We rent cleaning equipment to clinics, schools and offices, and I want to add a mobile disinfection sprayer robot. It drives a mapped route at night and fills the rooms with mist, fine enough to leave screens and paper dry. Customers will handle it carelessly: it gets knocked about in vans, overfilled, and run over every door sill in the building. Plan for 2,000 a year. It's a middle-priced product, so spend where rental abuse demands it and nowhere else.

It carries 15 L of water-based disinfectant, either chlorine or peroxide type, and puts out at least 2.5 L/h. One charge should cover an hour of full mist while driving, and at one such round a night nobody should have to refill more than twice a week. It has to charge on the dock we already own: two sprung pins 70 mm apart, 160 mm above the floor, reaching 30 mm out, with an infrared beacon midway between them. The dock gives 2 A, and the robot has ten hours to recharge.

Full, it must do at least 0.6 m/s on the flat and cope with 10 mm sills and 5 degree ramps. It has to pass a 600 mm gap and stand under a 950 mm van shelf. Two people lift it empty, so keep it under 40 kg. Hitting the emergency stop must bring it to rest within half a metre on a level floor. Overfilling must never wet the electronics, and we need to drain the tank between customers without tipping the machine. Staff should be able to reach the filler and clean the outlet without tools.

# The design

**What the brief adds up to**

With 15 kg of liquid and a machine of about 33 kg, I design for 48 kg. On a 5 degree ramp that needs 48 × 9.81 × sin 5° = 41 N, plus about 9 N of rolling drag. Sills and van floors give knocks, for which I take three times the static load. The liquid attacks many metals, and people will overfill the tank. So the layout has to keep wet and dry apart even when something leaks.

**Making a dry mist from a battery**

Heat makes a fine fog, but boiling 3 L/h takes about 2.2 kW, which would empty a 350 Wh pack in ten minutes. A submersible ultrasonic head with six discs makes 3 L/h from 200 W, so I use that.

Its discs need a steady depth of liquid, and a 15 L tank can't give one. The head therefore sits in a small chamber of its own. A 0.6 L/min pump overfeeds it, and a weir holds 60 mm of liquid, which is 33 mm over the discs. The surplus runs back to the tank. A float stops the head if the level is too low, and a 2 mm weep hole empties the chamber when the pump stops.

A 60 mm blower pushes the mist past a splash baffle and up a 32 mm pipe to a nozzle that is aimed by hand. A 172 mm fan lifts the mist with air that leaves through the grille around the nozzle. The fan draws through 38 slots of 6 × 72 mm in the back of the shell, about 16,000 mm² against its own 13,000 mm².

**Wet above dry, with a solid deck between**

A tank in the base would lower the weight. It would also put battery and boards between the tank and the mist head, with every hose passing them. I stack the machine the other way:

- Battery, driver, computer and lidar stand on a 4 mm steel base plate, 100 mm above the floor.
- A 3 mm aluminium deck without air slots closes that bay at 315 mm.
- The tank, 370 mm across and 172 mm high, stands above the deck in a drip tray that covers it.
- The mist chamber, pump and fan sit on a second deck at 520 mm.

The tray drains through a 32 mm pipe to the floor. If filling goes on past full, a 12 mm relief hose siphons the surplus down the same pipe. Its crest is at 560 mm, 33 mm below the chamber's weir, so the liquid leaves there first.

**Keeping the tyres on the floor**

Two driven wheels on the centre line turn the robot on the spot, with a castor in front and one behind. With all four fixed rigidly, a front castor on a 10 mm sill would lift the tyres 10 × 184/316 = 5.8 mm. Springs are no better: set to carry half of 48 kg, they would take 73% of the empty robot and leave the castors light.

Instead, one bent 4 mm steel rocker carries both drive wheels and the rear castor. It pivots 60 mm behind the axle. The chassis rests on that pivot and on the front castor, so the load shares itself out whatever is in the tank. Driving forward, the tyres get about half the weight. Driven straight, the worst sill case is reversing with the tyres 10 mm up, which swings the rocker about 5.6 degrees; rubber buffers stop it at 6.

The rocker is weakest across the inner clamp holes. A wheel load of 120 N at 60 mm gives 63 MPa there, and a triple knock 190 MPa, against 235 MPa for the steel. That leaves out the notch at the holes, so their fatigue life over years of sills must be worked out, and the plate thickened if it falls short.

**Torque at the wheels**

Each wheel is 140 mm across, with a 100 W outer-rotor motor in the hub and no gears to wear. It gives 4 N m rated and 10 N m peak.

- Ramp: 50 N over two wheels at 70 mm radius is 1.8 N m each.
- Sill, from rest: 120 N on a 36 mm lever is 4.3 N m each, which is above rated but well inside peak.
- Front castor against the sill, from rest: about 140 N of push, or 4.9 N m each. That push also tips the rocker back and leaves only about 182 N on the tyres, so it needs a grip of nearly 0.8. A damp floor won't give that, so the robot has to take sills with a run-up. At 0.6 m/s it brings 8.6 J, against about 1.5 J to lift the castor.

The wheel runs on a 6002 and a 6003 bearing either side of the tyre's middle. The axle is C45 steel, clamped in a vee under the rocker.

**Processes for 2,000 a year**

- Covers: moulded ABS with 3 to 3.5 mm walls. Large rings slide into each other with 1.5 mm of play and six small centring ribs, because shrinkage scatters on parts this wide.
- Tank: rotomoulded HDPE, which gives a closed body with a sump in one piece. The tray is vacuum-formed.
- Chamber and lid: moulded PP, which stands both disinfectants.
- Frame: laser-cut, bent sheet, with sawn and tapped aluminium bar between the levels. None of it needs a form tool.
- Hubs: die-cast aluminium, with the bearing and magnet seats bored in one chucking.

**Bought parts, cables and hoses**

Motors, bearings, castors, lidar, depth camera, sonars, pump, atomiser, fans, driver and computer are bought. So is the 25.2 V, 16 Ah pack.

Each motor lead leaves through its axle's bore, rides on the rocker, then loops up through the base plate. One cable trunk climbs the left side through both decks and a raised dome in the tray. The hoses stay on the right.

The stop button drops two relays in series. One of them then puts a 0.47 ohm resistor across the driver, so the motors brake themselves.

**Assembly and service**

The wheels are built on the bench, clamped to the rocker and bolted under the plate. The electronics follow from above and the skirt from below. Then come the tank deck, tank and upper deck, and the remaining covers close the machine. The nozzle pulls off and the grille lifts out by hand, which uncovers the filler. The rear base shell comes off with four screws; the front one is then undone from behind, so no screws show in front.

**Check against the brief**

- 15 L: met by the sum. The tank holds about 16.6 L to its roof, and the full float calls at roughly 15.5 L, which must be measured. A tank 10 mm lower would take 1 L less and call at 14.5 L.
- At least 2.5 L/h: met, 3 L/h rated and 2.8 L/h when pulsed as below. Dryness of the mist: to be tested.
- One hour per charge: to be tested. Mist takes 227 W and the rest about 40 W, and holding wheel brakes off will take about 20 W more. The pack holds 16 Ah × 22 V = 352 Wh, so with brakes a new one lasts about 1.2 h, and it is enough until aged to 82%. A pack of 12.8 Ah would last 1.05 h even without brakes, and fall short once aged.
- Two refills a week: met by the sum, for seven nights too. About 13 L lies between the floats, but the chamber holds 0.9 L of it while misting, which leaves 12.1 L. At 3 L a night four rounds would take 12 L and leave nothing spare, so the controller pulses the atomiser down to 2.8 L/h, and they take 11.2 L. That is close, so the output and the litres between the floats must be measured.
- Dock: met on fit. The contacts are 70 mm apart and 160 mm up, set 17 mm inside the widest point, where the 30 mm pins reach them, with the infrared eye midway.
- Recharge in ten hours: to be tested. Left on standby the robot would draw about 1.3 A of the dock's 2 A, and miss the ten hours. So on the dock the controller switches off computer and sensors, and leaves a draw of 0.2 A at most: 16 Ah then takes 16/1.8 = 8.9 h, and whether the taper fits into the last hour must be timed. The speaker falls silent with the computer, so the controller goes on reading the full float and calls it with a buzzer of its own.
- 0.6 m/s: met, 95 rpm on a 140 mm wheel gives 0.7 m/s.
- Ramps: met on torque for driving, missed for standing still, as there is no holding brake. Sills: met on travel and torque. A start from rest against one will fail on a damp floor, so the computer must back the robot off for a run-up; crossing that way is to be tested.
- 600 mm gap and 950 mm shelf: met, 500 mm wide and 830 mm high over the nozzle.
- Under 40 kg: met, 33 kg estimated, and about 35 kg with brakes and handles.
- Lifting by two people: missed. There is nothing to hold it by, and in van work it could be dropped. Each side needs a folding handle bolted to the frame; where the frame can take the pull, and how the handle passes the covers, has to be worked out.
- Stop within 0.5 m: about 0.2 m estimated, to be tested.
- Overfilling: missed as modelled, and to be tested with a fast pour once the gaps named here are closed. The main electronics lie under the closed deck, and the surplus has a path to the floor. But the board that switches the mist system stands on the upper deck, only 5 mm above its surface, where splashes would reach it bare. A box would need a seal for every lead, so the board is cast in silicone together with the roots of its leads, which have sealed plugs farther along. The fan, pump, screen and stop contacts up there have no splash rating yet, and must get one or a shield. The trunk's 15 mm grommets are loose round the cables and need sealing, or drips will follow these into the dry bay. The filler's rim is 71 mm above the chamber lid, so a pour faster than the relief hose carries would flood the blower; that flow must be worked out, and the hose widened to suit.
- Draining without tipping: met, through a rear coupling that leaves about 0.2 L.
- Filler and outlet without tools: met, as nozzle, grille and filler cap come off by hand.
- Disinfectant resistance: the PP, HDPE and EPDM in the liquid suit it. The hoses and the casting round the mist board are silicone, the atomiser is stainless steel and stands in it, and the upper deck, fan wall and posts are bare aluminium and will see splashes. All of these need a soak test.
- Knocks in vans: not shown beyond the rocker. Covers, castors and the tank's seat need the same triple-load sum, then a shake test with a full tank.
- Mapped route, and mist that fills a room: to be tested in furnished rooms.
- Middle price: not costed. Parts and tooling must be priced at 2,000 a year before release.

I accept some weak spots, but not the first. There is no holding brake, so a stopped robot creeps on a ramp. It can roll into someone, so each drive wheel needs a spring-applied brake with a hand release, holding 2 N m where the ramp asks for 41 × 0.07/2 = 1.4 N m. Hub cover and axle clamp stand only 4.5 mm apart, so it can't sit on the axle between them; it must grip the wheel from the rocker, and its room there has to be worked out. The model that follows has neither these brakes nor the lifting handles, and can't be released without them. The high tank limits acceleration to roughly 1.9 m/s² before the front castor lifts, and a 5 degree ramp uses up 0.9 of that, so the driver ramps its speed at 0.8 m/s² at most. A tankful takes several charges. The battery sits under the electronics shelf, which makes changing it slow.

design.py (build123d, millimetres) builds the pieces and their assembly, and ends with product, the parts list, where each made piece names the folder of its shop programs. Its other words: bodies: what moves as one, the first standing still; joins: how the copies of a body hold; joints: a tree, each at 0 in the pose drawn; stops: copies that meet at the end of a range; rolls: how it runs on the floor; cables: drawn only; order: each copy with the way it comes from, and how far; show: about six seconds of the product at work; along: threaded on before the wire is fixed; carries: the load of its use; yearly: how many are made in a year; spec: the ratings, loads, sizes and flows of such a product; drives: what moves each axis; tools: tool points with their payload. Part 1 of 4:

FILE: design.py
"""Mobile disinfection robot: a round two-wheel chassis that carries a 15 L tank and an ultrasonic mist head.

The robot faces -y and its left side is +x. An azimuth runs from the front toward the left.
Covers are drawn about the robot's upright axis, at their heights above the floor.
"""
import math
from functools import cache

from build123d import *


# Skirt
WALL = 3
DRAFT = 1
SHUT_OFF = 3  # the lean of a mould's faces where steel shuts on steel
INSIDE_R = WALL / 2  # where two walls of a cover meet
SKIRT_R, SKIRT_LOW, SKIRT_TOP, SKIRT_CORNER = 245, 37, 109.5, 34
INLAY_DEPTH, INLAY_PROUD, INLAY_GAP = 1.7, 0.3, 0.4
SONAR_Z, SONAR_PITCH, SONAR_D, SONAR_RIM, SONAR_LAMP_DROP = 83, 26, 16, 1.6, 7
BEZEL_H, SHORT_BEZEL, LONG_BEZEL = 26, 69, 88
SHORT_BEZELS_AT, LONG_BEZELS_AT = (-19.5, 0, 19.5), (-43, 43)
SONAR_WINDOW, SONAR_SCREWS, SONAR_BOARD_R = (61, 21), 51, 233
EYES_AT, EYE_Z, EYE_BEZEL, EYE_D = (-30.5, 30.5), 88, 7, 6
CLIFFS_AT, CLIFF_Z, CLIFF_WINDOW = (-19.5, 19.5), 52, (32, 12)
LENSES_AT, LENS_Y, LENS_Z, LENS, LENS_SINK = (-67, 67), -92, 66, (19, 36), 0.2
CLIFF_BOSS_R, CLIFF_TILT, SIDE_CLIFF_Z = 208, 30, 62
WELLS_AT, WELL_R = (45, 135, 225, 315), 195
WELL_SLOT = 5.5  # the screws' slots point at the axis: they centre the skirt, and take up the scatter of its shrinkage
WHEEL_BAY_X, WHEEL_BAY_Y, CASTOR_BAY_R, CLAMP_BAY = (170, 221), 72, 70.5, (60, 56)
CASTOR_BAY_SHIFT = 4  # what the rear castor moves each way as the rocker swings

# Bead, base shells and band
BODY_R = 244
BEAD_R, BEAD_LOW, BEAD_TOP = 250, 104, 112
BAND_R, BAND_LOW, BAND_TOP = 243, 310, 322
SPIGOT_R, SPIGOT_WALL, SPIGOT_H = 240.2, 1.8, 7
RING_PLAY, CENTRING_RIB, CENTRING_RIBS = 1.5, 2.6, 6  # where one large moulding slides into another
BAND_FLANGE_R, BAND_FLANGE_T, BAND_SCREW_R, BAND_SCREWS_AT = 226, 2.5, 231, (0, 90, 180, 270)
SEAM, LAP, SHELL_GAP = 0.4, 5, 1
SHELL_LOW, SHELL_TOP = BEAD_TOP + SHELL_GAP, BAND_LOW - SHELL_GAP
SLOT_Z, SLOT_H, SLOT_CORNER, SLOT_TIP, SLOT_SWEEP = 229, 41, 7, 200, 30.5
LIDAR_Y, LIDAR_BAY_R, LIDAR_BAY_TOP = -202, 36, 246
WINDOW, WINDOW_Z, WINDOW_OPENING = (118, 32), 283, (106, 24)
SIDE_SCREW_AT, SIDE_SCREW_Z, SUNK_D = 106.5, (139, 276), 6.8
REAR_FLAT_Y, REAR_FLAT_Z = 230, (135, 290)
VENT_X, VENT_Z, VENT = range(98, 147, 12), 240, (5, 90)
CONTACT_X, CONTACT_Z, CONTACT_HEAD, CONTACT_STUD = 35, 160, (19, 3), (5, 13)
BUTTON_X, BUTTON_Z = 42, 272
SPEAKER_Z, SPEAKER_PITCH, SPEAKER_STAND = 222, 42, 8

# Upper shell, panel and crown
UPPER_WALL = 3.5
FOOT_TOP, FLARE_MID, FLARE_TOP = 341, (234.5, 363), (231, 390)
UPPER_ROWS = [(390, 231, 0), (450, 229.4, 0), (510, 227, 0.4), (575, 223, 1.4), (640, 218.6, 2.6), (700, 215.3, 3.7), (750, 213.6, 4.5), (800, 212.2, 5.3)]  # z, radius, set-back
RIM_Z, RIM_SLOPE, RIM_LIP = 743, 10.3, 3
PANEL_Z, PANEL_SLOPE, PANEL_R, PANEL_Y, PANEL_WALL = 746, 11, 212, 3.3, 3
PANEL_BORE_R = 166
PANEL_GATE_X = PANEL_R - 0.5  # a flat behind the shell's lip, where the gate's vestige has room
SCREEN, SCREEN_Y, SCREEN_SINK = (130, 53), -164.5, 5
CROWN_Y, CROWN_R, CROWN_TOP, CROWN_TAPER = 43, 171, 795, 6.5
CROWN_STEP, CROWN_LEDGE, CROWN_LIP, CROWN_NOTCH = 790.5, 792, 5, 42
GRILLE_R, GRILLE_SEAT_R, GRILLE_HOLE = 155.5, 149, 48
GRILLE_LEAD = 1  # the chamfer at its foot, which clears the radius in the crown's seat
SLATS, SLAT_T, SLAT_SKEW = 80, 1.5, 22
SLAT_H, DISH_T = (4.5, 7, 7), 3.5  # a slat's depth at rim, middle and throat
FUNNEL = [(152, 792), (100, 785), (55, 770), (28, 762)]  # radius, height
SPOKES_AT, SPOKE_W, TOP_POST_R, TOP_POSTS_AT = (0, 45, 135, 180, 225, 315), 14, 140, (45, 135, 225, 315)
CUP_R, GUIDE_R, GUIDE_Z, GUIDE_BORE = 13.5, 30, 735, 42
STOP_Y, STOP_Z, STOP_LEAN, STOP_HOLE = 218.3, 735, 0.9, 16.25
INTAKE_SLOT, INTAKE_GRID, DRAIN_WINDOW = (6, 72), (9.5, 82, 19, 2), 25  # the grid: two pitches, columns and rows
NOZZLE_ROWS = [(768, 0, 22.5, 0), (785, 1.5, 22.3, 6), (803, 7, 21, 14), (823, 18, 19, 21)]  # z, set-back, radius, tilt
NOZZLE_WALL = 2.3

# Drive wheels; a wheel's own z points outward from its middle
TRACK, TYRE_R, TYRE_W, TYRE_SHOULDER, TREAD_BLOCKS = 392, 70, 44, 7, 36
RING_R, RING_W, RING_T, WHEEL_SPOKES, WHEEL_SPOKE_W, WHEEL_TURN = 55, 3.5, 2.5, 10, 3.5, -11
HUB_R, HUB_IN, HUB_OUT, HUB_BORE, HUB_SEAT = 50, -16, 19.5, 94, 11
LOBES, LOBE_R, LOBE_D, LOBE_H = 6, 50.5, 7, 14
RING_SCREWS, RING_SCREW_R = 5, 21
COVER_R, COVER_T, COVER_END, COVER_BOSS_R = 56, 3, -27.5, 21
OUTER_BEARING, OUTER_BEARING_Z, END_PLAY = (15, 32, 9), 6.5, 0.2  # 6002
INNER_BEARING, INNER_BEARING_Z = (17, 35, 10), -19  # 6003
SEAL, SEAL_Z = (17, 30, 7), -27
AXLE_D, AXLE_END, AXLE_COLLAR_D, AXLE_COLLAR_Z, AXLE_FLAT, AXLE_BORE = 17, -70, 21, (-9, -1), 7.5, 9
AXLE_SLOT, AXLE_SLOT_Z, AXLE_SHANK_D, AXLE_STEP = 6, (-18, -1.5), 16.8, -29
STATOR_D, ROTOR_BORE = 85, 86
BEARING_SLIP = 0.015  # the inner rings stand still under their load, and slide onto the axle, g6
CLAMP_X, CLAMP_L, CLAMP_W, CLAMP_PITCH, CLAMP_LOW = 146, 36, 46, (20, 28), 47
CLAMP_POCKET, CLAMP_NIP = 18, 0.3  # the nip: what the screws draw up between the cap's shoulders and the rocker

# Castors
CASTOR_Y, CASTOR_D, CASTOR_W, CASTOR_TREAD, CASTOR_H, CASTOR_TRAIL, CASTOR_HUB_D = 158, 75, 54, 19, 96, 26, 59
CASTOR_STEM = (10, 18)

# Rocker. It carries both drive wheels and the rear castor; the chassis rests on its pivot and on the front castor.
ROCKER_Z, ROCKER_T, ROCKER_Y, ROCKER_SWING = TYRE_R + AXLE_FLAT, 4, (-30, 124), 6
ROCKER_TOP, CLAMP_TOP = ROCKER_Z + ROCKER_T, ROCKER_Z - CLAMP_NIP
TONGUE_W, TONGUE_END, ROCKER_TAIL = 70, 180, 140
PIVOT_Y, PIVOT_Z, PIVOT_D, PIVOT_PLAY = 60, 60, 12, 0.5
EAR_X, EAR_W, EAR_LOW = 136, 48, 46
BUSH_D, BUSH_L, BUSH_FLANGE = 14, 7, (20, 1)
HANGER_X = EAR_X + BUSH_FLANGE[1] + PIVOT_PLAY
HANGER_FOOT, HANGER_SCREW_X, HANGER_PITCH = 30, 158, 28
BUFFER, BUFFER_STUD, BUFFER_PITCH = (15, 8), (4, 10), (116, 108)

# Frame
PLATE_R, PLATE_Z, PLATE_T = 238, CASTOR_H, 4
PLATE_TOP = PLATE_Z + PLATE_T
DECK_R, DECK_Z, DECK_T = 237.5, 315, 3
DECK_TOP = DECK_Z + DECK_T
COLUMN, COLUMN_HOLE, FRONT_COLUMN, REAR_COLUMN = 16, 5, (144, -76), (127, 92)  # staggered, so that a driver reaches the front shell's screws from behind
COLUMNS = [(s * x, y) for x, y in (FRONT_COLUMN, REAR_COLUMN) for s in (-1, 1)]
POST_D, POST_L, TANK_POST_L, POST_THREAD, POST_DRILL, TANK_POST_R, TANK_POSTS_AT = 14, 192, 202, 18, 21, 195, (45, 135, 225, 315)
UPPER_DECK_R, UPPER_DECK_Z = 219, DECK_TOP + TANK_POST_L
UPPER_DECK_TOP = UPPER_DECK_Z + DECK_T
CUP_Z = UPPER_DECK_TOP + POST_L
PILLAR_L, SLEEVE_D = 60, 8
LUG_Z = CUP_Z + UPPER_WALL + PILLAR_L
SHEET_T = 1.5
STRUT_R, STRUT_T, STRUT_NECK, STRUT_FOOT, STRUT_SCREW = 235, 2, (10, 30), 211, (20, 220)
MOTOR_LEAD_HOLE, SENSOR_LEAD_HOLE, TRUNK_AT, TRUNK_R = (131, -48), (95, -150), 75, 194
GUTTER, GUTTER_AT, FILLER_WINDOW = (140, 12), (25, -100), 80  # what is spilt on the upper deck falls through these into the tray

# Electrics
BATTERY, BATTERY_Y, BATTERY_PAD = (194, 113, 80), -56.5, (110, 70, 8)
BATTERY_STOP, BATTERY_STOP_PITCH = (100, 20, 25), 70
SHELF_W, SHELF_Y, SHELF_TOP, SHELF_FOOT = 198, (-95, 175), 188, 117
SHELF_SCREWS = [(x, y) for x in (-109, 109) for y in (-60, 20, 160)]
COMPUTER, COMPUTER_Y = (120, 70, 28), -55
DRIVER, DRIVER_Y = (140, 70, 30), 27
BOARD, BOARD_T, BOARD_PITCH, BOARD_HOLE, BOARD_STAND = (92, 90), 1.6, (82, 80), 3.2, 8
CASTING, CASTING_EDGE, CASTING_LOW, CASTING_TOP = (68, 66), 1.5, -2, 9.6  # round the mist board, with heights from its underside; the board's corners stay bare for the screws
POWER_AT, CONTROL_AT, MIST_AT = (48, 125), (-48, 125), (0, -162)
POWER_PLUGS = {"battery": (24, -39), "drives": (-28, 25), "mist": (-26, 39), "computer": (40, 27), "controller": (40, 12), "stop": (-2, 39), "button": (12, 39), "dock": (26, 39), "brake": (9.5, 2)}
CONTROL_PLUGS = {"power": (38, -20), "can": (22, -38), "computer": (4, -38), "mist": (38, 4), "sonars": (-14, -38), "left": (-38, -18), "right": (-38, 14), "dock": (-18, 38)}
MIST_PLUGS = {"power": (36, 16), "link": (38, -14), "atomiser": (10, 35), "fan": (-10, 38), "blower": (-26, 38), "chamber": (-38, 18), "tank": (-38, 4), "pump": (-38, -18)}
BRAKE_AT, BRAKE_BODY, BRAKE_FOOT, BRAKE_PITCH = (84, 191), (49, 14, 15), (9, 2), (39.7, 21.4)  # the brake resistor, size HS50, which the base plate cools
BRAKE_HOLE, BRAKE_LUG, BRAKE_LUG_X, BRAKE_LUG_Z = 3.2, (6, 4, 1), 33, 8
LIDAR_Z, LIDAR_PITCH, LIDAR_STAND_W, LIDAR_STAND_Y, LIDAR_STAND_FOOT = 178, 34, 96, (-227, -176), 65
LIDAR_STAND_SCREWS = [(x, y) for x in (-58, 58) for y in (-217, -186)]
MASK_Z, MASK_BACK = 205.5, -169
CAMERA, CAMERA_BACK, CAMERA_PITCH, CAMERA_SCREW_Y = (90, 25, 25), -207, 45, -218

# Wet system
TRAY_R, TRAY_KNEE, TRAY_RIM, TRAY_T = 215.5, (219.5, 7), (237.5, 12), 2  # knee and rim: radius and height of the underside
TRAY_DOME_H, TRAY_REST_R, TRAY_POST_R, TRAY_TRUNK_R, TRAY_HOLE = 14, 14, 13.2, 14.5, 16
SPILL_AT, SPILL_R, SPILL_D, SPILL_WALL, SPILL_SPOUT, SPOUT_TRIM = 238, 195, 32, 2, (13.3, 8), 6
SPILL_L = DECK_TOP - 1.5 - SKIRT_LOW - WALL
TANK_R, TANK_TOP, TANK_WALL, TANK_CORNER, TANK_DISH = 185, 506, 3.5, 15, 5
TANK_Z = DECK_TOP + TRAY_T + TRAY_DOME_H
TANK_DOMES_AT, TANK_DOME_R, TANK_DOME, PAD = (20, 140, 220, 330), 137, (24, 9), (30, 6)
SUMP_W, SUMP_Y, SUMP_Z, SUMP_CORNER, SUMP_HAUNCH = 48, (145, 188), 323.5, 6, 23  # its rear face carries the outlet
FILLER, FILLER_D, FILLER_WALL, FILLER_TOP, NECK_TOP = (121, CROWN_Y), 50, 2, 757, 526
OVERFLOW, SUCTION, LEVEL, RELIEF = (-118, CROWN_Y), (-138, -70), (-110, -22), (-154, 0)
HOSE_D, HOSE_BORE, HOSE_HOLE, BARB_L, CLIP_W, CLIP_INSET = 10, 6, 16, 12, 5, 1.5
RELIEF_D, RELIEF_BORE, RELIEF_HOLE, RELIEF_CREST, RELIEF_END = 16, 12, 22, 560, 60  # its crest lies over the slosh and under the chamber's weir
GRIP = 1  # what a sealing grommet's bore is smaller than its pipe
OUTLET_Z, OUTLET_HOLE, OUTLET_L, COUPLING_THREAD = 342.5, 12, 24, (16, 12)
OVERFLOW_D, OVERFLOW_WALL, OVERFLOW_DIP, PORT_HOLE = 25, 2, 162, 30  # the pipe ends under the empty float's level, so the liquid seals it against the blower
WEIR_D, WEIR_BORE, WEIR_SHIFT, WEEP_D, WEEP_SHIFT = 16, 12.4, -2.2, 2, 7.3  # the weep hole passes 0.12 L/min, and empties the chamber into the tank when the pump stops
FAN_D, FAN_H, FAN_PITCH_R, GUARD_WIRE, GUARD_RINGS = 172, 51, 81, 1.6, range(6, 73, 6)
FAN_Y, FAN_Z, WALL_TOP, WALL_FOOT, WALL_ROOF, WALL_GAP = 184, 616, 708, (220, 26), 148, 2.3  # the fan wall: its foot's width and depth, its roof's width, its gap to the shell
WALL_SCREWS = [(x, 168) for x in (-100, 100)]
CHAMBER_R, LOBE_X, CHAMBER_LOBE_R, CHAMBER_WALL, CHAMBER_Z, CHAMBER_TOP, CHAMBER_FLANGE = 70, -100, 43, 2.5, UPPER_DECK_TOP + 8, 682, 14
CHAMBER_LEGS = [(x, y) for x in (-22, 22) for y in (-48, 48)]
LID_SCREWS = [(79, 0), (28, 74), (28, -74), (-62, 65), (-62, -65), (-144, 28), (-144, -28)]
LIQUID_DEPTH, GASKET_T, GASKET_SQUEEZE = 60, 1.5, 0.3  # the fountains have 78 up to the baffle
LID_Z = CHAMBER_TOP + GASKET_T - GASKET_SQUEEZE
LID_TOP = LID_Z + CHAMBER_WALL
HOOD_R, HOOD_TOP, SOCKET_TOP = 42, 711, 728
FEED, FLOAT, GLAND, GLAND_D = (-25, -51), (-55, 30), (-55, -28), 12
ATOMISER_D, ATOMISER_H, ATOMISER_SCREW_R = 100, 30, 43
BAFFLE_R, BAFFLE_T, BAFFLE_DROP, BAFFLE_SCREW_R = 26, 2, 9, 53
BLOWER, BLOWER_H, BLOWER_PITCH = 60, 25, 50
PIPE_D, PIPE_BORE, PIPE_SOCKET, PIPE_COLLAR_D, PIPE_TOP, O_RING = 39.8, 32, 40.3, 46, 762, (37, 2)
O_RING_Z, O_RING_GROOVE, PIPE_COLLAR_Z = (719, 752), 2.5, (SOCKET_TOP + 0.5, GUIDE_Z - 2)
PUMP_AT, PUMP_PITCH, PUMP_PORTS = (-88, -118), (50, 56), 13

CLINCH = {3: (4.2, 6.3, 1.5), 4: (5.4, 7.9, 2), 6: (8.7, 11, 4)}  # self-clinching nuts: hole, outside, height
CLINCH_HOLE = {size: nut[0] for size, nut in CLINCH.items()}
STANDOFF_D, PRESS = 4.2, 0.01  # PRESS: what the stator's seat and a bearing's housing are tight, m5 and M7
PANEL_DRAWN = 2  # the panel that the buttons' nuts are drawn for
CLEAR = {3: 3.4, 4: 4.5, 5: 5.5, 6: 6.6}  # ISO 273 medium
PILOT = {2.2: 1.7, 2.9: 2.3, 4.2: 3.3}  # for thread-forming screws
UP, DOWN = (Align.CENTER, Align.CENTER, Align.MIN), (Align.CENTER, Align.CENTER, Align.MAX)
CUT, KEEP = Mode.SUBTRACT, Mode.INTERSECT


def tan(degrees):
    return math.tan(math.radians(degrees))


def around(azimuth, radius, y=0):
    """The place at an azimuth and a radius from an upright axis that is set back by y."""
    return radius * math.sin(math.radians(azimuth)), y - radius * math.cos(math.radians(azimuth))


def grid(pitch_x, pitch_y, at=(0, 0)):
    return [(at[0] + i * pitch_x / 2, at[1] + j * pitch_y / 2) for i in (-1, 1) for j in (-1, 1)]


def outline(*corners):
    """A closed sketch through corners (u, v), or (u, v, fillet radius)."""
    with BuildSketch() as sketch:
        with BuildLine():
            Polyline(*[c[:2] for c in corners], close=True)
        make_face()
        for corner in corners:
            if len(corner) > 2:
                fillet(sketch.vertices().sort_by_distance((*corner[:2], 0))[0], corner[2])
    return sketch.sketch


def spun(*corners):
    """An outline of (radius, z) revolved about z."""
    with BuildPart() as body:
        with BuildSketch(Plane.XZ):
            add(outline(*corners))
        revolve(axis=Axis.Z)
    return body.part


def peg(d, z0, z1, draft=0):
    """A round from z0, where it is d across, to z1, narrowing by the draft."""
    return spun((0, z0), (d / 2, z0), (d / 2 - abs(z1 - z0) * tan(draft), z1), (0, z1))


def sleeve(bore, d, z0, z1):
    return spun((bore / 2, z0), (d / 2, z0), (d / 2, z1), (bore / 2, z1))


def slab(x, y, z):
    """A block between two values on each axis."""
    return Solid.make_box(x[1] - x[0], y[1] - y[0], z[1] - z[0], Plane((x[0], y[0], z[0])))


def over(z, slope):
    """All that lies above the plane which crosses the axis at z and rises to the rear."""
    return Pos(0, 0, z) * Rot(slope, 0, 0) * slab((-500, 500), (-500, 500), (0, 400))


def facing(azimuth, radius, z, x=0):
    """A place on a wall, with its z pointing outward and its y up."""
    return Rot(0, 0, azimuth) * Pos(x, -radius, z) * Rot(90, 0, 0)


def plug(size, z, corner=None, grow=0):
    """A drafted prism through the front wall, of that size at the skin; round-ended without a corner radius."""
    with BuildPart() as body:
        for depth in (-32, 10):
            more = grow + depth * tan(DRAFT)
            with BuildSketch(Plane.XZ.offset(BODY_R + depth)):
                with Locations((0, z)):
                    if corner:
                        RectangleRounded(size[0] + 2 * more, size[1] + 2 * more, corner + more)
                    else:
                        SlotOverall(size[0] + 2 * more, size[1] + 2 * more)
        loft(ruled=True)
    return body.part


def boss(d, pilot, height, depth, root=1):
    """A drafted screw boss that stands on z = 0 and is rooted below it, with its blind pilot hole."""
    top, taper = d / 2, depth / 2 * tan(0.6)
    return spun((0, -root), (top + (height + root) * tan(DRAFT), -root), (top, height), (pilot / 2 + taper, height), (pilot / 2 - taper, height - depth), (0, height - depth))


# ---------------------------------------------------------------- covers
SPILL, TRUNK = around(SPILL_AT, SPILL_R), around(TRUNK_AT, TRUNK_R)


@cache
def skirt_body(inset, top=SKIRT_TOP):
    low = SKIRT_LOW + inset
    radius = lambda z: SKIRT_R - inset - (SKIRT_TOP - z) * tan(DRAFT)
    return spun((0, low), (radius(low), low, SKIRT_CORNER - inset), (radius(top), top), (0, top))


def skirt_well(inset):
    """A screw well that rises from the skirt's floor to the base plate."""
    floor, top = SKIRT_LOW + WALL - inset, PLATE_Z - inset
    return spun((0, floor - 1), (14.5, floor - 1), (14.5, floor), (12.4 - inset, floor, INSIDE_R + inset), (10 - inset, top, INSIDE_R + WALL - inset), (0, top))


def slanted_plug(azimuth, size, z, depths, corner=None):
    """A drafted prism that is drawn out to the front, and leaves room of that size, square to the wall, between two depths."""
    length = size[0] + (depths[1] - depths[0]) * tan(abs(azimuth))
    chord = math.sqrt((SKIRT_R - sum(depths) / 2) ** 2 - (size[0] / 2 - 3) ** 2)
    with BuildPart() as body:
        for run in (-16, 16):
            more = 2 * run * tan(DRAFT)
            with BuildSketch(Plane(Pos(0, -run) * facing(azimuth, chord, z))):
                RectangleRounded(length + more, size[1] + more, corner + more / 2) if corner else SlotOverall(length + more, size[1] + more)
        loft(ruled=True)
    return body.part


def lens_plug(side, size, grow=0):
    """The prism of a side lens, turned to the front."""
    return Pos(side * LENS_Y, 16) * plug(size, LENS_Z, 2, grow)


def skirt_windows():
    """What the three slides take out of the skirt, by the azimuth of their pull."""
    under, front = skirt_body(INLAY_DEPTH), [slanted_plug(a, CLIFF_WINDOW, CLIFF_Z, (7, 10), 2) for a in CLIFFS_AT]
    for length, azimuths in ((SHORT_BEZEL, SHORT_BEZELS_AT), (LONG_BEZEL, LONG_BEZELS_AT)):
        for a in azimuths:
            front.append(slanted_plug(a, (length + 2 * INLAY_GAP + 0.4, BEZEL_H + 2 * INLAY_GAP), SONAR_Z, (0, INLAY_DEPTH + 0.5)) - under)
            front.append(slanted_plug(a, SONAR_WINDOW, SONAR_Z, (INLAY_DEPTH, WALL + 0.5), 7))
    sides = {90 * s: [lens_plug(s, LENS, INLAY_GAP) - under, lens_plug(s, (LENS[0] - 6, LENS[1] - 6))] for s in (1, -1)}
    return {pull: [cut - skirt_body(WALL + 0.5) for cut in cuts] for pull, cuts in {0: front, **sides}.items()}


def skirt_bays():
    """Openings in the skirt's floor for wheels, axle clamps, castors and the spill pipe."""
    with BuildPart() as bays:
        with BuildSketch(Plane.XY.offset(SKIRT_LOW - 1)):
            with Locations((sum(WHEEL_BAY_X) / 2, 0), (-sum(WHEEL_BAY_X) / 2, 0)):
                RectangleRounded(WHEEL_BAY_X[1] - WHEEL_BAY_X[0], 2 * WHEEL_BAY_Y, 6)
            with Locations((0, -CASTOR_Y)):
                Circle(CASTOR_BAY_R)
            with Locations((0, CASTOR_Y)):
                SlotCenterToCenter(2 * CASTOR_BAY_SHIFT, 2 * CASTOR_BAY_R, rotation=90)
            with Locations((CLAMP_X + 6, 0), (-CLAMP_X - 6, 0)):
                RectangleRounded(*CLAMP_BAY, 6)
            with Locations(SPILL):
                Circle(SPILL_D / 2 - SPILL_WALL - 1)
        extrude(amount=24)
    return bays.part


CLIFF_ROWS = ((CLIFFS_AT, CLIFF_Z), (LENSES_AT, SIDE_CLIFF_Z))


def make_skirt(drilled=True):
    wells = [around(a, WELL_R) for a in WELLS_AT]
    with BuildPart() as skirt:
        add(skirt_body(0))
        add(skirt_body(WALL, SKIRT_TOP + 1), mode=CUT)
        with Locations(*wells):
            add(skirt_well(0))
            add(skirt_well(WALL), mode=CUT)
        with BuildSketch(Plane.XY.offset(PLATE_Z)):
            with PolarLocations(WELL_R, len(WELLS_AT), WELLS_AT[0]):
                SlotOverall(WELL_SLOT, CLEAR[4])
        extrude(amount=-WALL - 1, mode=CUT)
        for azimuths, z in CLIFF_ROWS:
            with Locations(*[(*around(a, CLIFF_BOSS_R), SKIRT_LOW + WALL) for a in azimuths]):
                add(boss(6.5, PILOT[2.9], z - SKIRT_LOW - WALL, z - SKIRT_LOW - WALL - 1))
        add(skirt_bays(), mode=CUT)
        for azimuth, cuts in skirt_windows().items():
            for cut in cuts:
                add(Rot(0, 0, azimuth) * cut, mode=CUT)
        if drilled:
            with Locations(*[facing(a, SKIRT_R, EYE_Z) for a in EYES_AT]):
                Cylinder(EYE_D / 2, 12, mode=CUT)
    return skirt.part


def bezel(length):
    with BuildPart() as plate:
        add(plug((length, BEZEL_H), SONAR_Z))
        add(skirt_body(-INLAY_PROUD), mode=KEEP)
        add(skirt_body(INLAY_DEPTH), mode=CUT)
        with Locations(*[facing(0, 242, SONAR_Z, x) * Rot(180, 0, 0) for x in (-SONAR_SCREWS / 2, SONAR_SCREWS / 2)]):
            add(boss(4.6, PILOT[2.2], 242 - SONAR_BOARD_R, 7, 0.5))
        with Locations(*[facing(0, SKIRT_R, SONAR_Z, x) for x in (-SONAR_PITCH / 2, SONAR_PITCH / 2)]):
            Cylinder(SONAR_D / 2 + 0.2, 8, mode=CUT)
        with Locations(facing(0, SKIRT_R, SONAR_Z - SONAR_LAMP_DROP)):
            Cylinder(2.2, 8, mode=CUT)
    return plate.part


def make_short_bezel():
    return bezel(SHORT_BEZEL)


def make_long_bezel():
    return bezel(LONG_BEZEL)


def make_left_lens():
    with BuildPart() as lens:
        add(lens_plug(1, LENS))
        add(skirt_body(LENS_SINK), mode=KEEP)
        add(skirt_body(INLAY_DEPTH), mode=CUT)
    return lens.part


def make_right_lens():
    with BuildPart() as lens:
        add(make_left_lens())
        mirror(about=Plane.YZ, mode=Mode.REPLACE)
    return lens.part


def make_bead_ring():
    lip, inner = SKIRT_R + RING_PLAY + 0.2, SPIGOT_R - SPIGOT_WALL
    with BuildPart() as ring:
        with BuildSketch(Plane.XZ):
            add(outline((lip, BEAD_LOW), (BEAD_R, BEAD_LOW, 1.5), (BEAD_R - 0.3, BEAD_TOP, 4), (SPIGOT_R + 0.5, BEAD_TOP), (SPIGOT_R + 0.2, BEAD_TOP + SPIGOT_H),
                        (inner + 0.4, BEAD_TOP + SPIGOT_H), (inner, SKIRT_TOP), (lip - 0.2, SKIRT_TOP)))
        revolve(axis=Axis.Z)
        with PolarLocations(SKIRT_R + RING_PLAY, CENTRING_RIBS, 180 / CENTRING_RIBS):
            add(peg(CENTRING_RIB, SKIRT_TOP + 0.5, BEAD_LOW + 1, 3))
    return ring.part


def lidar_slot(inset):
    """The V-shaped slot, grown by an inset: two round-bottomed troughs that sweep back from the tip."""
    half, reach = SLOT_H / 2 + inset, 130
    mouth = half + reach * tan(1.3 * DRAFT)
    wall = Plane((0, -SLOT_TIP, SLOT_Z), x_dir=(*around(SLOT_SWEEP, 1), 0), z_dir=(*around(SLOT_SWEEP - 90, 1), 0))
    with BuildPart() as slot:
        with BuildSketch(wall):
            add(outline((-inset, -half, SLOT_CORNER + inset), (reach, -mouth), (reach, mouth), (-inset, half, SLOT_CORNER + inset)))
        extrude(amount=330, both=True)
        split(bisect_by=Plane.YZ)
        mirror(about=Plane.YZ)
    return slot.part


@cache
def front_body(inset):
    with BuildPart() as body:
        add(peg(2 * (BODY_R - inset), SHELL_LOW - 3 * inset, SHELL_TOP + 3 * inset))
        add(lidar_slot(inset), mode=CUT)
    return body.part


def shell_room(body):
    """A base shell's inside, rounded where its recess meets the round wall."""
    with BuildPart() as room:
        add(body)
        fillet(room.faces().sort_by(SortBy.AREA)[-1].inner_wires()[0].edges(), INSIDE_R)
    return room.part


def lidar_bay():
    """Its sides and its top open toward the rear."""
    front, back = [(LIDAR_BAY_R + run * tan(SHUT_OFF), LIDAR_Y + run) for run in (-LIDAR_BAY_R, LIDAR_BAY_R + 6)]
    with BuildPart() as bay:
        with BuildSketch(Plane.XY.offset(SLOT_Z - SLOT_H / 2 - 6)):
            add(outline((-front[0], front[1], LIDAR_BAY_R - 1), (*front, LIDAR_BAY_R - 1), back, (-back[0], back[1])))
        extrude(amount=2 * SLOT_H)
        add(Pos(0, LIDAR_Y) * over(LIDAR_BAY_TOP, SHUT_OFF), mode=CUT)
    return bay.part


def lap(grow):
    """The tongues of the front shell that reach behind the seams."""
    with BuildPart() as tongues:
        with BuildSketch(Plane.XY.offset(BEAD_TOP + 10 - grow)):
            inner = BODY_R - WALL
            add(outline((inner + 0.05 - 3 * grow, -1), (inner + 1.4 + grow, -1), (inner + 1.25 + grow, LAP + grow), (inner + 0.15 - 3 * grow, LAP + grow)))
            mirror(about=Plane.YZ)
        extrude(amount=BAND_LOW - BEAD_TOP - 20 + 2 * grow)
    return tongues.part


def make_front_shell():
    column_x, column_y = FRONT_COLUMN
    root = -SLOT_TIP + column_x * tan(SLOT_SWEEP) - 1
    height = column_y - COLUMN / 2 - root
    bosses = [Pos(x, root, SLOT_Z) * Rot(-90, 0, 0) * boss(9, PILOT[4.2], height, height - 5) for x in (-column_x, column_x)]
    with BuildPart() as shell:
        add(front_body(0))
        add(slab((-300, 300), (-SEAM / 2, 300), (0, 400)), mode=CUT)
        add(shell_room(front_body(WALL)) - bosses, mode=CUT)
        add(lap(0))
        add(lidar_bay(), mode=CUT)
        add(plug(WINDOW, WINDOW_Z, grow=INLAY_GAP) - peg(2 * (BODY_R - INLAY_DEPTH), 0, 400), mode=CUT)
        add(plug(WINDOW_OPENING, WINDOW_Z), mode=CUT)
    return shell.part


def make_camera_window():
    with BuildPart() as window:
        add(plug(WINDOW, WINDOW_Z))
        add(sleeve(2 * (BODY_R - INLAY_DEPTH), 2 * (BODY_R + INLAY_PROUD), 0, 400), mode=KEEP)
        with Locations(*[facing(0, BODY_R, WINDOW_Z, x) for x in (-SONAR_PITCH / 2, SONAR_PITCH / 2)]):
            Cylinder(SONAR_D / 2 + 0.9, 8, mode=CUT)
    return window.part


@cache
def rear_body(inset):
    low, high = REAR_FLAT_Z[0] - inset, REAR_FLAT_Z[1] + inset
    with BuildPart() as body:
        add(peg(2 * (BODY_R - inset), SHELL_LOW - 3 * inset, SHELL_TOP + 3 * inset))
        with BuildSketch(Plane.YZ):
            add(outline((REAR_FLAT_Y - inset, low, 3 + inset), (260, low - 3), (260, high + 3), (REAR_FLAT_Y - inset, high, 3 + inset)))
        extrude(amount=150, both=True, mode=CUT)
    return body.part


def on_rear(x, z, depth=0):
    """A place on the rear shell's flat, with its z pointing outward."""
    return facing(180, REAR_FLAT_Y - depth, z, -x)


def side_screws(radius):
    return [facing(s * SIDE_SCREW_AT, radius, z) for s in (1, -1) for z in SIDE_SCREW_Z]


def make_rear_shell(drilled=True):
    with BuildPart() as shell:
        add(rear_body(0))
        add(slab((-300, 300), (-300, SEAM / 2), (0, 400)), mode=CUT)
        add(shell_room(rear_body(WALL)), mode=CUT)
        add(lap(0.2), mode=CUT)
        with Locations(*[on_rear(x, z, WALL) * Rot(180, 0, 0) for x, z in grid(SPEAKER_PITCH, SPEAKER_PITCH, (0, SPEAKER_Z))]):
            add(boss(6.5, PILOT[2.9], SPEAKER_STAND, 8.8))
        for x in (*VENT_X, *[-x for x in VENT_X]):
            add(Rot(0, 0, 180) * Pos(x, BODY_R - math.sqrt(BODY_R ** 2 - x ** 2), 0) * plug(VENT, VENT_Z, 2), mode=CUT)
        with BuildSketch(Plane.XZ.offset(-REAR_FLAT_Y - 1)):
            with Locations((0, SPEAKER_Z)), GridLocations(0, 6, 1, 5):
                SlotOverall(32, 3)
            with Locations((-CONTACT_X, CONTACT_Z), (CONTACT_X, CONTACT_Z)):
                Circle(CLEAR[5] / 2)
            for x, z, d in ((0, CONTACT_Z, EYE_D), (BUTTON_X, BUTTON_Z, 19.2)):
                with Locations((x, z)):
                    Circle(d / 2)
        extrude(amount=WALL + 2, mode=CUT)
        if drilled:
            with Locations(*side_screws(BODY_R)):
                CounterSinkHole(CLEAR[3] / 2, SUNK_D / 2, 6, 90)
    return shell.part


def make_waist_band():
    inner, flange, upper = SPIGOT_R - SPIGOT_WALL, DECK_TOP + BAND_FLANGE_T, BODY_R - UPPER_WALL - RING_PLAY
    with BuildPart() as band:
        with BuildSketch(Plane.XZ):
            add(outline((BAND_FLANGE_R, DECK_TOP), (inner + 0.4, DECK_TOP, INSIDE_R), (inner + 0.7, BAND_LOW - SPIGOT_H), (SPIGOT_R + 0.3, BAND_LOW - SPIGOT_H), (SPIGOT_R + 0.5, BAND_LOW),
                        (BAND_R + 0.2, BAND_LOW), (BAND_R, BAND_TOP), (upper, BAND_TOP), (upper - 0.3, BAND_TOP + SPIGOT_H), (upper - SPIGOT_WALL, BAND_TOP + SPIGOT_H),
                        (upper - SPIGOT_WALL - 0.2, flange, INSIDE_R), (BAND_FLANGE_R + 0.1, flange)))
        revolve(axis=Axis.Z)
        with PolarLocations(upper - 0.1, CENTRING_RIBS, 90 / CENTRING_RIBS):
            add(peg(CENTRING_RIB, BAND_TOP - 0.5, BAND_TOP + SPIGOT_H - 1, 3))
        with Locations(*[(*around(a, BAND_SCREW_R), DECK_TOP) for a in BAND_SCREWS_AT]):
            Cylinder(CLEAR[4] / 2, 8, mode=CUT)
    return band.part


STOP_SEAT = facing(180, STOP_Y, STOP_Z) * Rot(-STOP_LEAN, 0, 0)
TOP_POSTS = [around(a, TOP_POST_R, CROWN_Y) for a in TOP_POSTS_AT]


@cache
def upper_body(inset):
    """The upper shell's outside, or what lies an inset within it: foot, flare and tapered barrel, up to above the rim."""
    with BuildPart() as body:
        with BuildSketch(Plane.XZ):
            with BuildLine():
                crease, top = (BODY_R - 0.4 - inset, FOOT_TOP - inset / 5), (FLARE_TOP[0] - inset, FLARE_TOP[1])
                Polyline(top, (0, top[1]), (0, BAND_TOP - inset), (BODY_R - inset, BAND_TOP - inset), crease)
                ThreePointArc(crease, (FLARE_MID[0] - 1.03 * inset, FLARE_MID[1]), top)
            make_face()
        revolve(axis=Axis.Z)
        for z, radius, back in UPPER_ROWS:
            with BuildSketch(Plane.XY.offset(z)):
                with Locations((0, back)):
                    Circle(radius - inset)
        loft()
    return body.part


def upper_cups(inset):
    """The cups that sink from the top deck to the four posts, and the guide of the mist pipe."""
    cups = [(at, CUP_R, CUP_Z) for at in TOP_POSTS] + [((0, CROWN_Y), GUIDE_R, GUIDE_Z)]
    return [Pos(*at) * spun((0, z + inset), (r - inset, z + inset, 4.5 - inset), (r - inset + (790 - z - inset) * tan(DRAFT), 790), (0, 790)) for at, r, z in cups]


def upper_room(inset):
    return upper_body(inset) - over(RIM_Z - RIM_LIP - inset, RIM_SLOPE) - upper_cups(UPPER_WALL - inset)


def upper_windows():
    """Air ways between the spokes of the top deck, and the screen's opening."""
    low, high = 690, 790
    lean = (high - low) * tan(DRAFT)
    with BuildPart() as windows:
        with Locations((0, CROWN_Y)):
            add(spun((GUIDE_R + 6, low), (GRILLE_R, low), (GRILLE_R + lean, high), (GUIDE_R + 6 - lean, high)))
        with BuildSketch(Plane.XZ):
            add(outline((-SPOKE_W / 2 - lean, low), (SPOKE_W / 2 + lean, low), (SPOKE_W / 2, high), (-SPOKE_W / 2, high)))
        spoke = extrude(amount=170, mode=Mode.PRIVATE)
        with Locations(*[Pos(0, CROWN_Y) * Rot(0, 0, a) for a in SPOKES_AT]):
            add(spoke, mode=CUT)
        with Locations(*TOP_POSTS):
            add(peg(2 * CUP_R + 14, low, high, DRAFT), mode=CUT)
        with BuildSketch(Plane.XY.offset(low)):
            with Locations((0, SCREEN_Y)):
                RectangleRounded(SCREEN[0] + 8, SCREEN[1] + 9, 6)
        extrude(amount=45, taper=-DRAFT)
    return windows.part & over(RIM_Z - RIM_LIP - UPPER_WALL - 1, RIM_SLOPE)


def intake_slots():
    """The fan's intake in the back of the upper shell, drawn out to the rear."""
    with BuildPart() as slots:
        with BuildSketch(Plane.XZ.offset(-FAN_Y - 8)):
            with Locations((0, FAN_Z)), GridLocations(*INTAKE_GRID):
                RectangleRounded(INTAKE_SLOT[0] - 0.4, INTAKE_SLOT[1], 2)
        extrude(amount=-40, taper=-0.6)
    return slots.part


def drain_window():
    return facing(180, BODY_R, OUTLET_Z) * peg(DRAIN_WINDOW + 0.4, 2, -16, DRAFT)


def make_upper_shell(drilled=True):
    with BuildPart() as room:
        add(upper_room(UPPER_WALL))
        fillet(room.faces().filter_by(Plane(PANEL_SEAT))[0].edges(), UPPER_WALL / 2)
    with BuildPart() as shell:
        add(upper_body(0))
        add(over(RIM_Z, RIM_SLOPE), mode=CUT)
        add(Pos(0, PANEL_Y) * peg(2 * PANEL_R + 0.6, 690, 800) & over(RIM_Z - RIM_LIP, RIM_SLOPE), mode=CUT)
        add(room.part, mode=CUT)
        add(upper_cups(UPPER_WALL), mode=CUT)
        add(upper_windows(), mode=CUT)
        add(intake_slots(), mode=CUT)
        add(drain_window(), mode=CUT)
        with Locations(*TOP_POSTS):
            add(peg(SLEEVE_D + 0.4, CUP_Z - 1, CUP_Z + 5), mode=CUT)
        if drilled:
            add(Pos(0, CROWN_Y) * peg(GUIDE_BORE, GUIDE_Z - 1, GUIDE_Z + 5), mode=CUT)
            with Locations(STOP_SEAT):
                Cylinder(STOP_HOLE / 2, 16, mode=CUT)  # for a 16 mm push button
    return shell.part


PANEL_SEAT = Pos(0, PANEL_Y, RIM_Z - RIM_LIP + PANEL_Y * tan(RIM_SLOPE)) * Rot(RIM_SLOPE, 0, 0)


def panel_body(inset):
    """The panel's outside, or what lies an inset within it; its edge leans in from the seat in the shell."""
    with BuildPart() as body:
        for rise in (-inset, 12):
            radius = PANEL_R - inset - rise * tan(6)
            with BuildSketch(Plane(Pos(0, 0, rise) * PANEL_SEAT)):
                Ellipse(radius, radius * math.hypot(1, tan(RIM_SLOPE)))
        loft(ruled=True)
        add(over(PANEL_Z - inset, PANEL_SLOPE), mode=CUT)
    return body.part


def screen_prism(grow, draft):
    with BuildPart() as prism:
        with BuildSketch(Plane.XY.offset(695)):
            with Locations((0, SCREEN_Y)):
                RectangleRounded(SCREEN[0] + 2 * grow, SCREEN[1] + 2 * grow, 1.5 + grow)
        extrude(amount=32, taper=-draft)
    return prism.part


def make_panel():
    frame = screen_prism(PANEL_WALL - 0.3, DRAFT) & over(PANEL_Z - SCREEN_SINK, PANEL_SLOPE)
    with BuildPart() as panel:
        add(panel_body(0))
        add(panel_body(PANEL_WALL), mode=CUT)
        add(frame - over(PANEL_Z - 1, PANEL_SLOPE))
        split(bisect_by=Plane.YZ.offset(PANEL_GATE_X), keep=Keep.BOTTOM)
        add(screen_prism(-0.3, DRAFT), mode=CUT)
        add(Pos(0, CROWN_Y) * peg(2 * PANEL_BORE_R, 700, 800), mode=CUT)
    return panel.part


def crown_radius(z):
    return CROWN_R + (CROWN_STEP - z) * tan(CROWN_TAPER)


def make_crown():
    low, lip, bore, under = 710, CROWN_R - 1, GRILLE_R + 0.5, CROWN_LEDGE - 2.5
    with BuildPart() as crown:
        with BuildSketch(Plane.XZ):
            add(outline((crown_radius(low), low), (CROWN_R, CROWN_STEP), (lip, CROWN_STEP), (lip - 0.2, CROWN_TOP - 0.5), (lip - 0.7, CROWN_TOP), (lip - CROWN_LIP + 1.3, CROWN_TOP), (lip - CROWN_LIP + 0.8, CROWN_TOP - 0.5),
                        (lip - CROWN_LIP + 0.5, CROWN_LEDGE), (bore + 0.8, CROWN_LEDGE), (bore + 0.3, CROWN_LEDGE - 0.5), (bore, LUG_Z + WALL, INSIDE_R), (GRILLE_SEAT_R, LUG_Z + WALL), (GRILLE_SEAT_R + 0.1, LUG_Z),
                        (bore + 2.7, LUG_Z, 3.5), (bore + 3, under, INSIDE_R), (crown_radius(under) - WALL, under, INSIDE_R), (crown_radius(low) - WALL, low)))
        revolve(axis=Axis.Z)
        add(sleeve(2 * PANEL_BORE_R - 6, 400, 690, 800) - Pos(0, -CROWN_Y) * over(PANEL_Z, PANEL_SLOPE), mode=CUT)
        with BuildSketch(Plane.XY.offset(LUG_Z)):
            with PolarLocations(TOP_POST_R + 3, len(TOP_POSTS_AT), TOP_POSTS_AT[0]):
                SlotOverall(24, 18)
            with PolarLocations(TOP_POST_R, len(TOP_POSTS_AT), TOP_POSTS_AT[0]):
                Circle(SLEEVE_D / 2 + 0.1, mode=CUT)
        extrude(amount=WALL)
        add(slab((-CROWN_NOTCH / 2, CROWN_NOTCH / 2), (GRILLE_R, 180), (CROWN_LEDGE, 800)), mode=CUT)
    return crown.part


def funnel(top, bottom):
    """What lies between two drops under the grille's dished face; a drop is one size, or one each for rim, middle and throat."""
    top, bottom = [drop if isinstance(drop, tuple) else (drop,) * 3 for drop in (top, bottom)]
    rim, mid, throat, hub = FUNNEL
    with BuildPart() as dish:
        with BuildSketch(Plane.XZ):
            with BuildLine():
                for drops in (top, bottom):
                    ThreePointArc(*[(r, z - d) for (r, z), d in zip((rim, mid, throat), drops)])
                    Polyline(*[(r, z - drops[2]) for r, z in (throat, hub, (0, hub[1]))])
                Line((0, hub[1] - top[2]), (0, hub[1] - bottom[2]))
                Polyline((rim[0], rim[1] - top[0]), (rim[0] + 1.5, rim[1] - top[0]), (rim[0] + 1.5, rim[1] - bottom[0]), (rim[0], rim[1] - bottom[0]))
            make_face()
        revolve(axis=Axis.Z)
    return dish.part


def make_grille(drilled=True):
    top, throat, foot = FUNNEL[0][1], FUNNEL[2], LUG_Z + WALL
    low = throat[1] - SLAT_H[2] - 2
    root = SLAT_T / 2 + (top - low) * tan(0.6)
    with BuildPart() as slat:
        with BuildSketch(Plane.YZ.offset(throat[0] - 8)):
            add(outline((-SLAT_SKEW - root, low), (-SLAT_SKEW + root, low), (-SLAT_SKEW + SLAT_T / 2, top + 1), (-SLAT_SKEW - SLAT_T / 2, top + 1)))
        extrude(amount=GRILLE_R)
        add(funnel(0.2, SLAT_H), mode=KEEP)
    with BuildPart() as grille:
        add(funnel(0, DISH_T))
        add(peg(2 * throat[0] + 1, 750, 800, DRAFT), mode=KEEP)
        add(spun((GRILLE_R - 3.2, foot), (GRILLE_R - GRILLE_LEAD, foot), (GRILLE_R, foot + GRILLE_LEAD), (GRILLE_R - 0.2, top - 0.5), (GRILLE_R - 0.7, top), (GRILLE_R - 3.5, top), (GRILLE_R - 3.6, top - SLAT_H[0])))
        with PolarLocations(0, SLATS):
            add(slat.part)
        if drilled:
            add(peg(GRILLE_HOLE, 750, 770), mode=CUT)
    return grille.part


def nozzle_mouth():
    z, back, _, tilt = NOZZLE_ROWS[-1]
    return Plane((0, back, z), x_dir=(1, 0, 0), z_dir=(0, tan(tilt), 1))


def nozzle_body(inset):
    """The bend's outside, or what lies an inset within it, past both ends."""
    with BuildPart() as body:
        for k, (z, back, radius, tilt) in enumerate(NOZZLE_ROWS):
            past = inset * (k == len(NOZZLE_ROWS) - 1) - inset * (k == 0)
            with BuildSketch(Plane((0, back, z), x_dir=(1, 0, 0), z_dir=(0, tan(tilt), 1)).offset(past / 2)):
                Circle(radius - inset)
        loft()
    return body.part


def nozzle_pin():
    """The upright core pin that enters by the mouth."""
    (shoulder, *_), (top, back, radius, tilt) = NOZZLE_ROWS[0], NOZZLE_ROWS[-1]
    with BuildPart() as pin:
        for z in (shoulder, top + 20):
            with BuildSketch(Plane.XY.offset(z)), Locations((0, back)):
                bore = radius - NOZZLE_WALL - 0.2 - (top - z) * tan(0.6)
                Ellipse(bore, bore * math.cos(math.radians(tilt)))
        loft(ruled=True)
    return pin.part

def nozzle_bores():
    """What two upright core pins leave: the socket for the mist pipe with the front of the bend, and its back from the mouth."""
    seat, socket, shoulder, top = GUIDE_Z + UPPER_WALL, PIPE_SOCKET / 2, NOZZLE_ROWS[0][0], NOZZLE_ROWS[-1][0]
    bend = nozzle_body(NOZZLE_WALL)
    with BuildPart() as lower:
        add(bend)
        add(peg(2 * socket - 0.8, shoulder - 2, top + 20, 0.6), mode=KEEP)
        add(spun((0, seat - 1), (socket + 1.2, seat - 1), (socket + 0.1, seat + 1), (socket - 0.15, shoulder), (0, shoulder)))
    return lower.part, nozzle_pin() & bend


def make_nozzle():
    with BuildPart() as nozzle:
        add(peg(2 * NOZZLE_ROWS[0][2], GUIDE_Z + UPPER_WALL, NOZZLE_ROWS[0][0]))
        add(nozzle_body(0))
        for bore in nozzle_bores():
            add(bore, mode=CUT)
    return nozzle.part

# ---------------------------------------------------------------- drive wheel
def lobes(grow, top):
    """The hub's screw lobes, which also key the tyre."""
    return [Rot(0, 0, 360 / LOBES * (k + 0.5)) * Pos(LOBE_R, 0) * peg(LOBE_D + 2 * grow, HUB_IN, top, 1.5) for k in range(LOBES)]


def make_wheel_hub(stock=0):
    """With stock: the casting, before it is faced, bored and tapped."""
    bore, (_, seat, width) = HUB_BORE / 2, OUTER_BEARING
    floor, shoulder, mouth = HUB_OUT - WALL, OUTER_BEARING_Z + width + END_PLAY, HUB_IN - stock
    lean = 1 if stock else 0
    with BuildPart() as hub:
        with BuildSketch(Plane.XZ):
            add(outline((0, HUB_OUT), (HUB_R - 0.6, HUB_OUT, 2), (HUB_R + stock / 60, mouth),
                        *([(bore - 0.3, mouth), (bore - 1.1, HUB_SEAT - 0.4)] if stock else [(bore + 0.4, mouth), (bore, mouth + 0.4), (bore, HUB_SEAT)]),
                        (bore - 1.6, HUB_SEAT - 0.4 * lean), (bore - 1.9, floor, 1.5), (seat / 2 + 3.6, floor, 1), (seat / 2 + 3, OUTER_BEARING_Z),
                        *([(seat / 2 - 0.3, OUTER_BEARING_Z), (seat / 2 - 0.75, shoulder - 0.4)] if stock else [(seat / 2 + 0.4, OUTER_BEARING_Z), ((seat - PRESS) / 2, OUTER_BEARING_Z + 0.4), ((seat - PRESS) / 2, shoulder)]),
                        (seat / 2 - 2.5, shoulder - 0.4 * lean), (seat / 2 - 2.7, floor), (0, floor)))
        revolve(axis=Axis.Z)
        for lobe in lobes(0, HUB_IN + LOBE_H):
            add((lobe.moved(Pos(0, 0, -stock)) + lobe if stock else lobe) - peg(2 * bore + 1.5, -30, 30))
        with PolarLocations(RING_SCREW_R, RING_SCREWS):
            add(peg(7, floor + 1, floor - 5, 3))
        if not stock:
            with PolarLocations(RING_SCREW_R, RING_SCREWS):
                add(peg(3, floor - 6, HUB_OUT + 1), mode=CUT)
            with PolarLocations(LOBE_R, LOBES, 180 / LOBES):
                add(spun((0, HUB_IN - 1), (1.5, HUB_IN - 1), (1.5, HUB_IN + 9), (1.25, HUB_IN + 9), (1.25, HUB_IN + 10.5), (0, HUB_IN + 11.2)), mode=CUT)
    return hub.part


def make_hub_cover(stock=0):
    """With stock: the casting, before its pilot and seats are cut."""
    back, pilot, end = HUB_IN - COVER_T, HUB_BORE / 2 - 0.03, AXLE_COLLAR_Z[0]
    seat, seal, step = (INNER_BEARING[1] - PRESS) / 2, SEAL[1] / 2, INNER_BEARING_Z
    rim = ([(COVER_R, HUB_IN + stock), (pilot + 0.55, HUB_IN + stock), (pilot + 0.35, HUB_IN + 3)] if stock else [(COVER_R, HUB_IN), (pilot, HUB_IN), (pilot, HUB_IN + 2.6), (pilot - 0.4, HUB_IN + 3)])
    bores = ([(seat - 0.3, end), (seat - 0.8, step + 0.4), (seal - 0.3, step + 0.4), (seal - 0.75, COVER_END)] if stock else
             [(seat + 0.4, end), (seat, end - 0.4), (seat, step), (seal, step), (seal, COVER_END)])
    with BuildPart() as cover:
        with BuildSketch(Plane.XZ):
            add(outline((seal + 3, COVER_END), (seal + 3.4, back - 2), (COVER_BOSS_R, back), (COVER_R - 0.15, back), *rim, (pilot - 2.6, HUB_IN + 3), (pilot - 2.9, HUB_IN, 1),
                        (COVER_BOSS_R + 0.4, HUB_IN, 1), (COVER_BOSS_R, end), *bores))
        revolve(axis=Axis.Z)
        if not stock:
            with PolarLocations(LOBE_R, LOBES, 180 / LOBES):
                add(peg(CLEAR[3], back - 1, HUB_IN + 1), mode=CUT)
    return cover.part


def make_spoke_ring():
    """Keeps the tyre on the hub."""
    with BuildPart() as ring:
        with BuildSketch():
            Circle(RING_R - RING_W)
            Circle(RING_SCREW_R + 5, mode=CUT)
            with PolarLocations(RING_R / 2, WHEEL_SPOKES):
                Rectangle(RING_R, WHEEL_SPOKE_W, mode=CUT)
        windows = extrude(amount=RING_T, mode=Mode.PRIVATE)
        with BuildSketch():
            Circle(RING_R)
            Circle(RING_SCREW_R - 6, mode=CUT)
            with PolarLocations(RING_SCREW_R, RING_SCREWS):
                Circle(CLEAR[3] / 2, mode=CUT)
        extrude(amount=RING_T)
        add(windows, mode=CUT)
    return ring.part


def make_tyre():
    side = TYRE_W / 2
    with BuildPart() as tyre:
        with BuildSketch(Plane.XZ):
            add(outline((HUB_R, HUB_IN), (COVER_R + 0.3, HUB_IN), (COVER_R + 0.8, -side), (TYRE_R, -side, TYRE_SHOULDER), (TYRE_R, side, TYRE_SHOULDER),
                        (RING_R + 0.6, side), (RING_R + 0.3, HUB_OUT), (HUB_R - 0.6, HUB_OUT)))
        revolve(axis=Axis.Z)
        add(lobes(0.1, HUB_IN + LOBE_H + 0.5), mode=CUT)
        for way, start in ((1, 0), (-1, 180 / TREAD_BLOCKS)):
            with BuildSketch(Plane.XY.offset(way * 6)):
                with PolarLocations(TYRE_R, TREAD_BLOCKS, start):
                    Rectangle(9, 2.6)
            extrude(amount=way * side, mode=CUT)
    return tyre.part


def make_wheel_axle():
    shank, r, journal, nose = AXLE_SHANK_D / 2, (AXLE_D + PRESS) / 2, (AXLE_D - BEARING_SLIP) / 2, (OUTER_BEARING[0] - BEARING_SLIP) / 2
    tip, (collar_in, collar_out) = OUTER_BEARING_Z + OUTER_BEARING[2], AXLE_COLLAR_Z
    with BuildPart() as axle:
        with BuildSketch(Plane.XZ):
            add(outline((AXLE_BORE / 2, AXLE_END), (shank - 1, AXLE_END), (shank, AXLE_END + 2.5), (shank, AXLE_STEP), (journal, AXLE_STEP + 1), (journal, collar_in), (AXLE_COLLAR_D / 2, collar_in), (AXLE_COLLAR_D / 2, collar_out), (r, collar_out),
                        (r, OUTER_BEARING_Z), (nose, OUTER_BEARING_Z), (nose, tip - 0.6), (nose - 0.6, tip), (0, tip), (0, collar_out - 1.4), (AXLE_BORE / 2, collar_out - 3)))
        revolve(axis=Axis.Z)
        add(slab((-r, r), (AXLE_FLAT, 12), (AXLE_END - 1, CLAMP_X + CLAMP_L / 2 - TRACK / 2)), mode=CUT)
        add(slab((-12, 12), (AXLE_FLAT, 12), (collar_out, OUTER_BEARING_Z)), mode=CUT)
        with BuildSketch(Plane.XZ):
            with Locations((0, sum(AXLE_SLOT_Z) / 2)):
                SlotOverall(AXLE_SLOT_Z[1] - AXLE_SLOT_Z[0], AXLE_SLOT, rotation=90)
        extrude(amount=-12, mode=CUT)
    return axle.part


def make_hub_stator():
    web = AXLE_COLLAR_Z[1]
    with BuildPart() as stator:
        with BuildSketch(Plane.XZ):
            add(outline((0, web), (28, web), (28, -12.5, 2), (40, -12.5, 2), (40, -10), (STATOR_D / 2, -10), (STATOR_D / 2, 10), (40, 10), (40, 12.5, 2), (28, 12.5, 2),
                        (28, web + 4), (13, web + 4), (13, OUTER_BEARING_Z - 1), (0, OUTER_BEARING_Z - 1)))
        revolve(axis=Axis.Z)
        with PolarLocations(STATOR_D / 2 - 5, 18):
            Box(12, 1.6, 30, mode=CUT)
        add(peg(AXLE_D, -5, 10) - slab((-12, 12), (AXLE_FLAT, 12), (-6, 11)), mode=CUT)
    return stator.part


def make_hub_rotor():
    with BuildPart() as rotor:
        add(sleeve(ROTOR_BORE, HUB_BORE - 0.06, -HUB_SEAT, HUB_SEAT))
        with PolarLocations(ROTOR_BORE / 2, 20):
            Box(4, 1, 30, mode=CUT)
    return rotor.part


def make_encoder_ring():
    return sleeve(INNER_BEARING[1] + 1, 2 * COVER_BOSS_R, AXLE_COLLAR_Z[0], AXLE_COLLAR_Z[0] + 1.5)


def make_encoder_head():
    with BuildPart() as head:
        add(slab((-7, 7), (-24, -15), (AXLE_COLLAR_Z[0] + 2, AXLE_COLLAR_Z[1])))
    return head.part


def bearing_ring(size, outer):
    bore, d, width = size
    race = bore + 0.32 * (d - bore)
    return sleeve(race + 0.5, d, 0, width) if outer else sleeve(bore, race, 0, width)


def make_shaft_seal():
    bore, d, width = SEAL
    r, rim = bore / 2, d / 2
    return spun((rim - 0.4, 0), (rim, 0.7), (rim, width - 0.7), (rim - 0.4, width), (rim - 1.8, width), (rim - 1.8, 2), (r + 2.1, 2), (r + 2.4, width - 0.4), (r + 1.5, width - 0.4), (r, 5), (r + 1.5, 2), (r + 1.5, 0))


def make_lead_bush():
    """Seals the axle's bore and grips the motor lead; its flange bears at z = 0."""
    r = AXLE_BORE / 2
    return spun((2.5, -2), (r + 2, -2, 1), (r + 2, 0), (r + 0.4, 0), (r + 0.4, 6), (r - 0.4, 8), (2.5, 8))


def axle_cap_section():
    apex, side = TYRE_R - AXLE_SHANK_D / 2 * math.sqrt(2), CLAMP_POCKET / 2
    right = [(1.5, apex + 1.5), (side, apex + side), (side, CLAMP_TOP), (CLAMP_W / 2, CLAMP_TOP), (CLAMP_W / 2, CLAMP_LOW)]
    return right + [(-y, z) for y, z in right[::-1]]


def make_axle_cap():
    """Its vee draws the axle's flat against the rocker; then its shoulders land on the rocker, and the screws come tight on metal."""
    with BuildPart() as cap:
        with BuildSketch(Plane.YZ):
            add(outline(*axle_cap_section()))
        extrude(amount=CLAMP_L / 2, both=True)
        with Locations(*grid(*CLAMP_PITCH)):
            add(peg(CLEAR[6], 0, PLATE_TOP), mode=CUT)
    return cap.part


# ---------------------------------------------------------------- castors; a castor seats at z = 0 and trails toward +x
CASTOR_AXLE = (CASTOR_TRAIL, 0, CASTOR_D / 2 - CASTOR_H)


def make_castor_stem():
    d, length = CASTOR_STEM
    return spun((0, length), (d / 2 - 0.8, length), (d / 2, length - 0.8), (d / 2, 0), (18, 0), (18, -8, 2), (5, -8), (5, -40), (0, -40))


def make_castor_hood():
    gap = CASTOR_W - 2 * CASTOR_TREAD
    with BuildPart() as hood:
        with BuildSketch(Plane.XZ):
            with Locations((CASTOR_AXLE[0], CASTOR_AXLE[2])):
                Circle(CASTOR_D * 0.4)
        extrude(amount=gap / 2 - 0.4, both=True)
        add(spun((0, -8.2), (17, -8.2), (17, -14, 2), (gap / 2 - 0.5, -17), (gap / 2 - 0.5, -50), (0, -50)))
        with Locations(Location(CASTOR_AXLE, (90, 0, 0))):
            Cylinder(4, CASTOR_W - 8)
        add(peg(10.2, -40.2, 0), mode=CUT)
    return hood.part
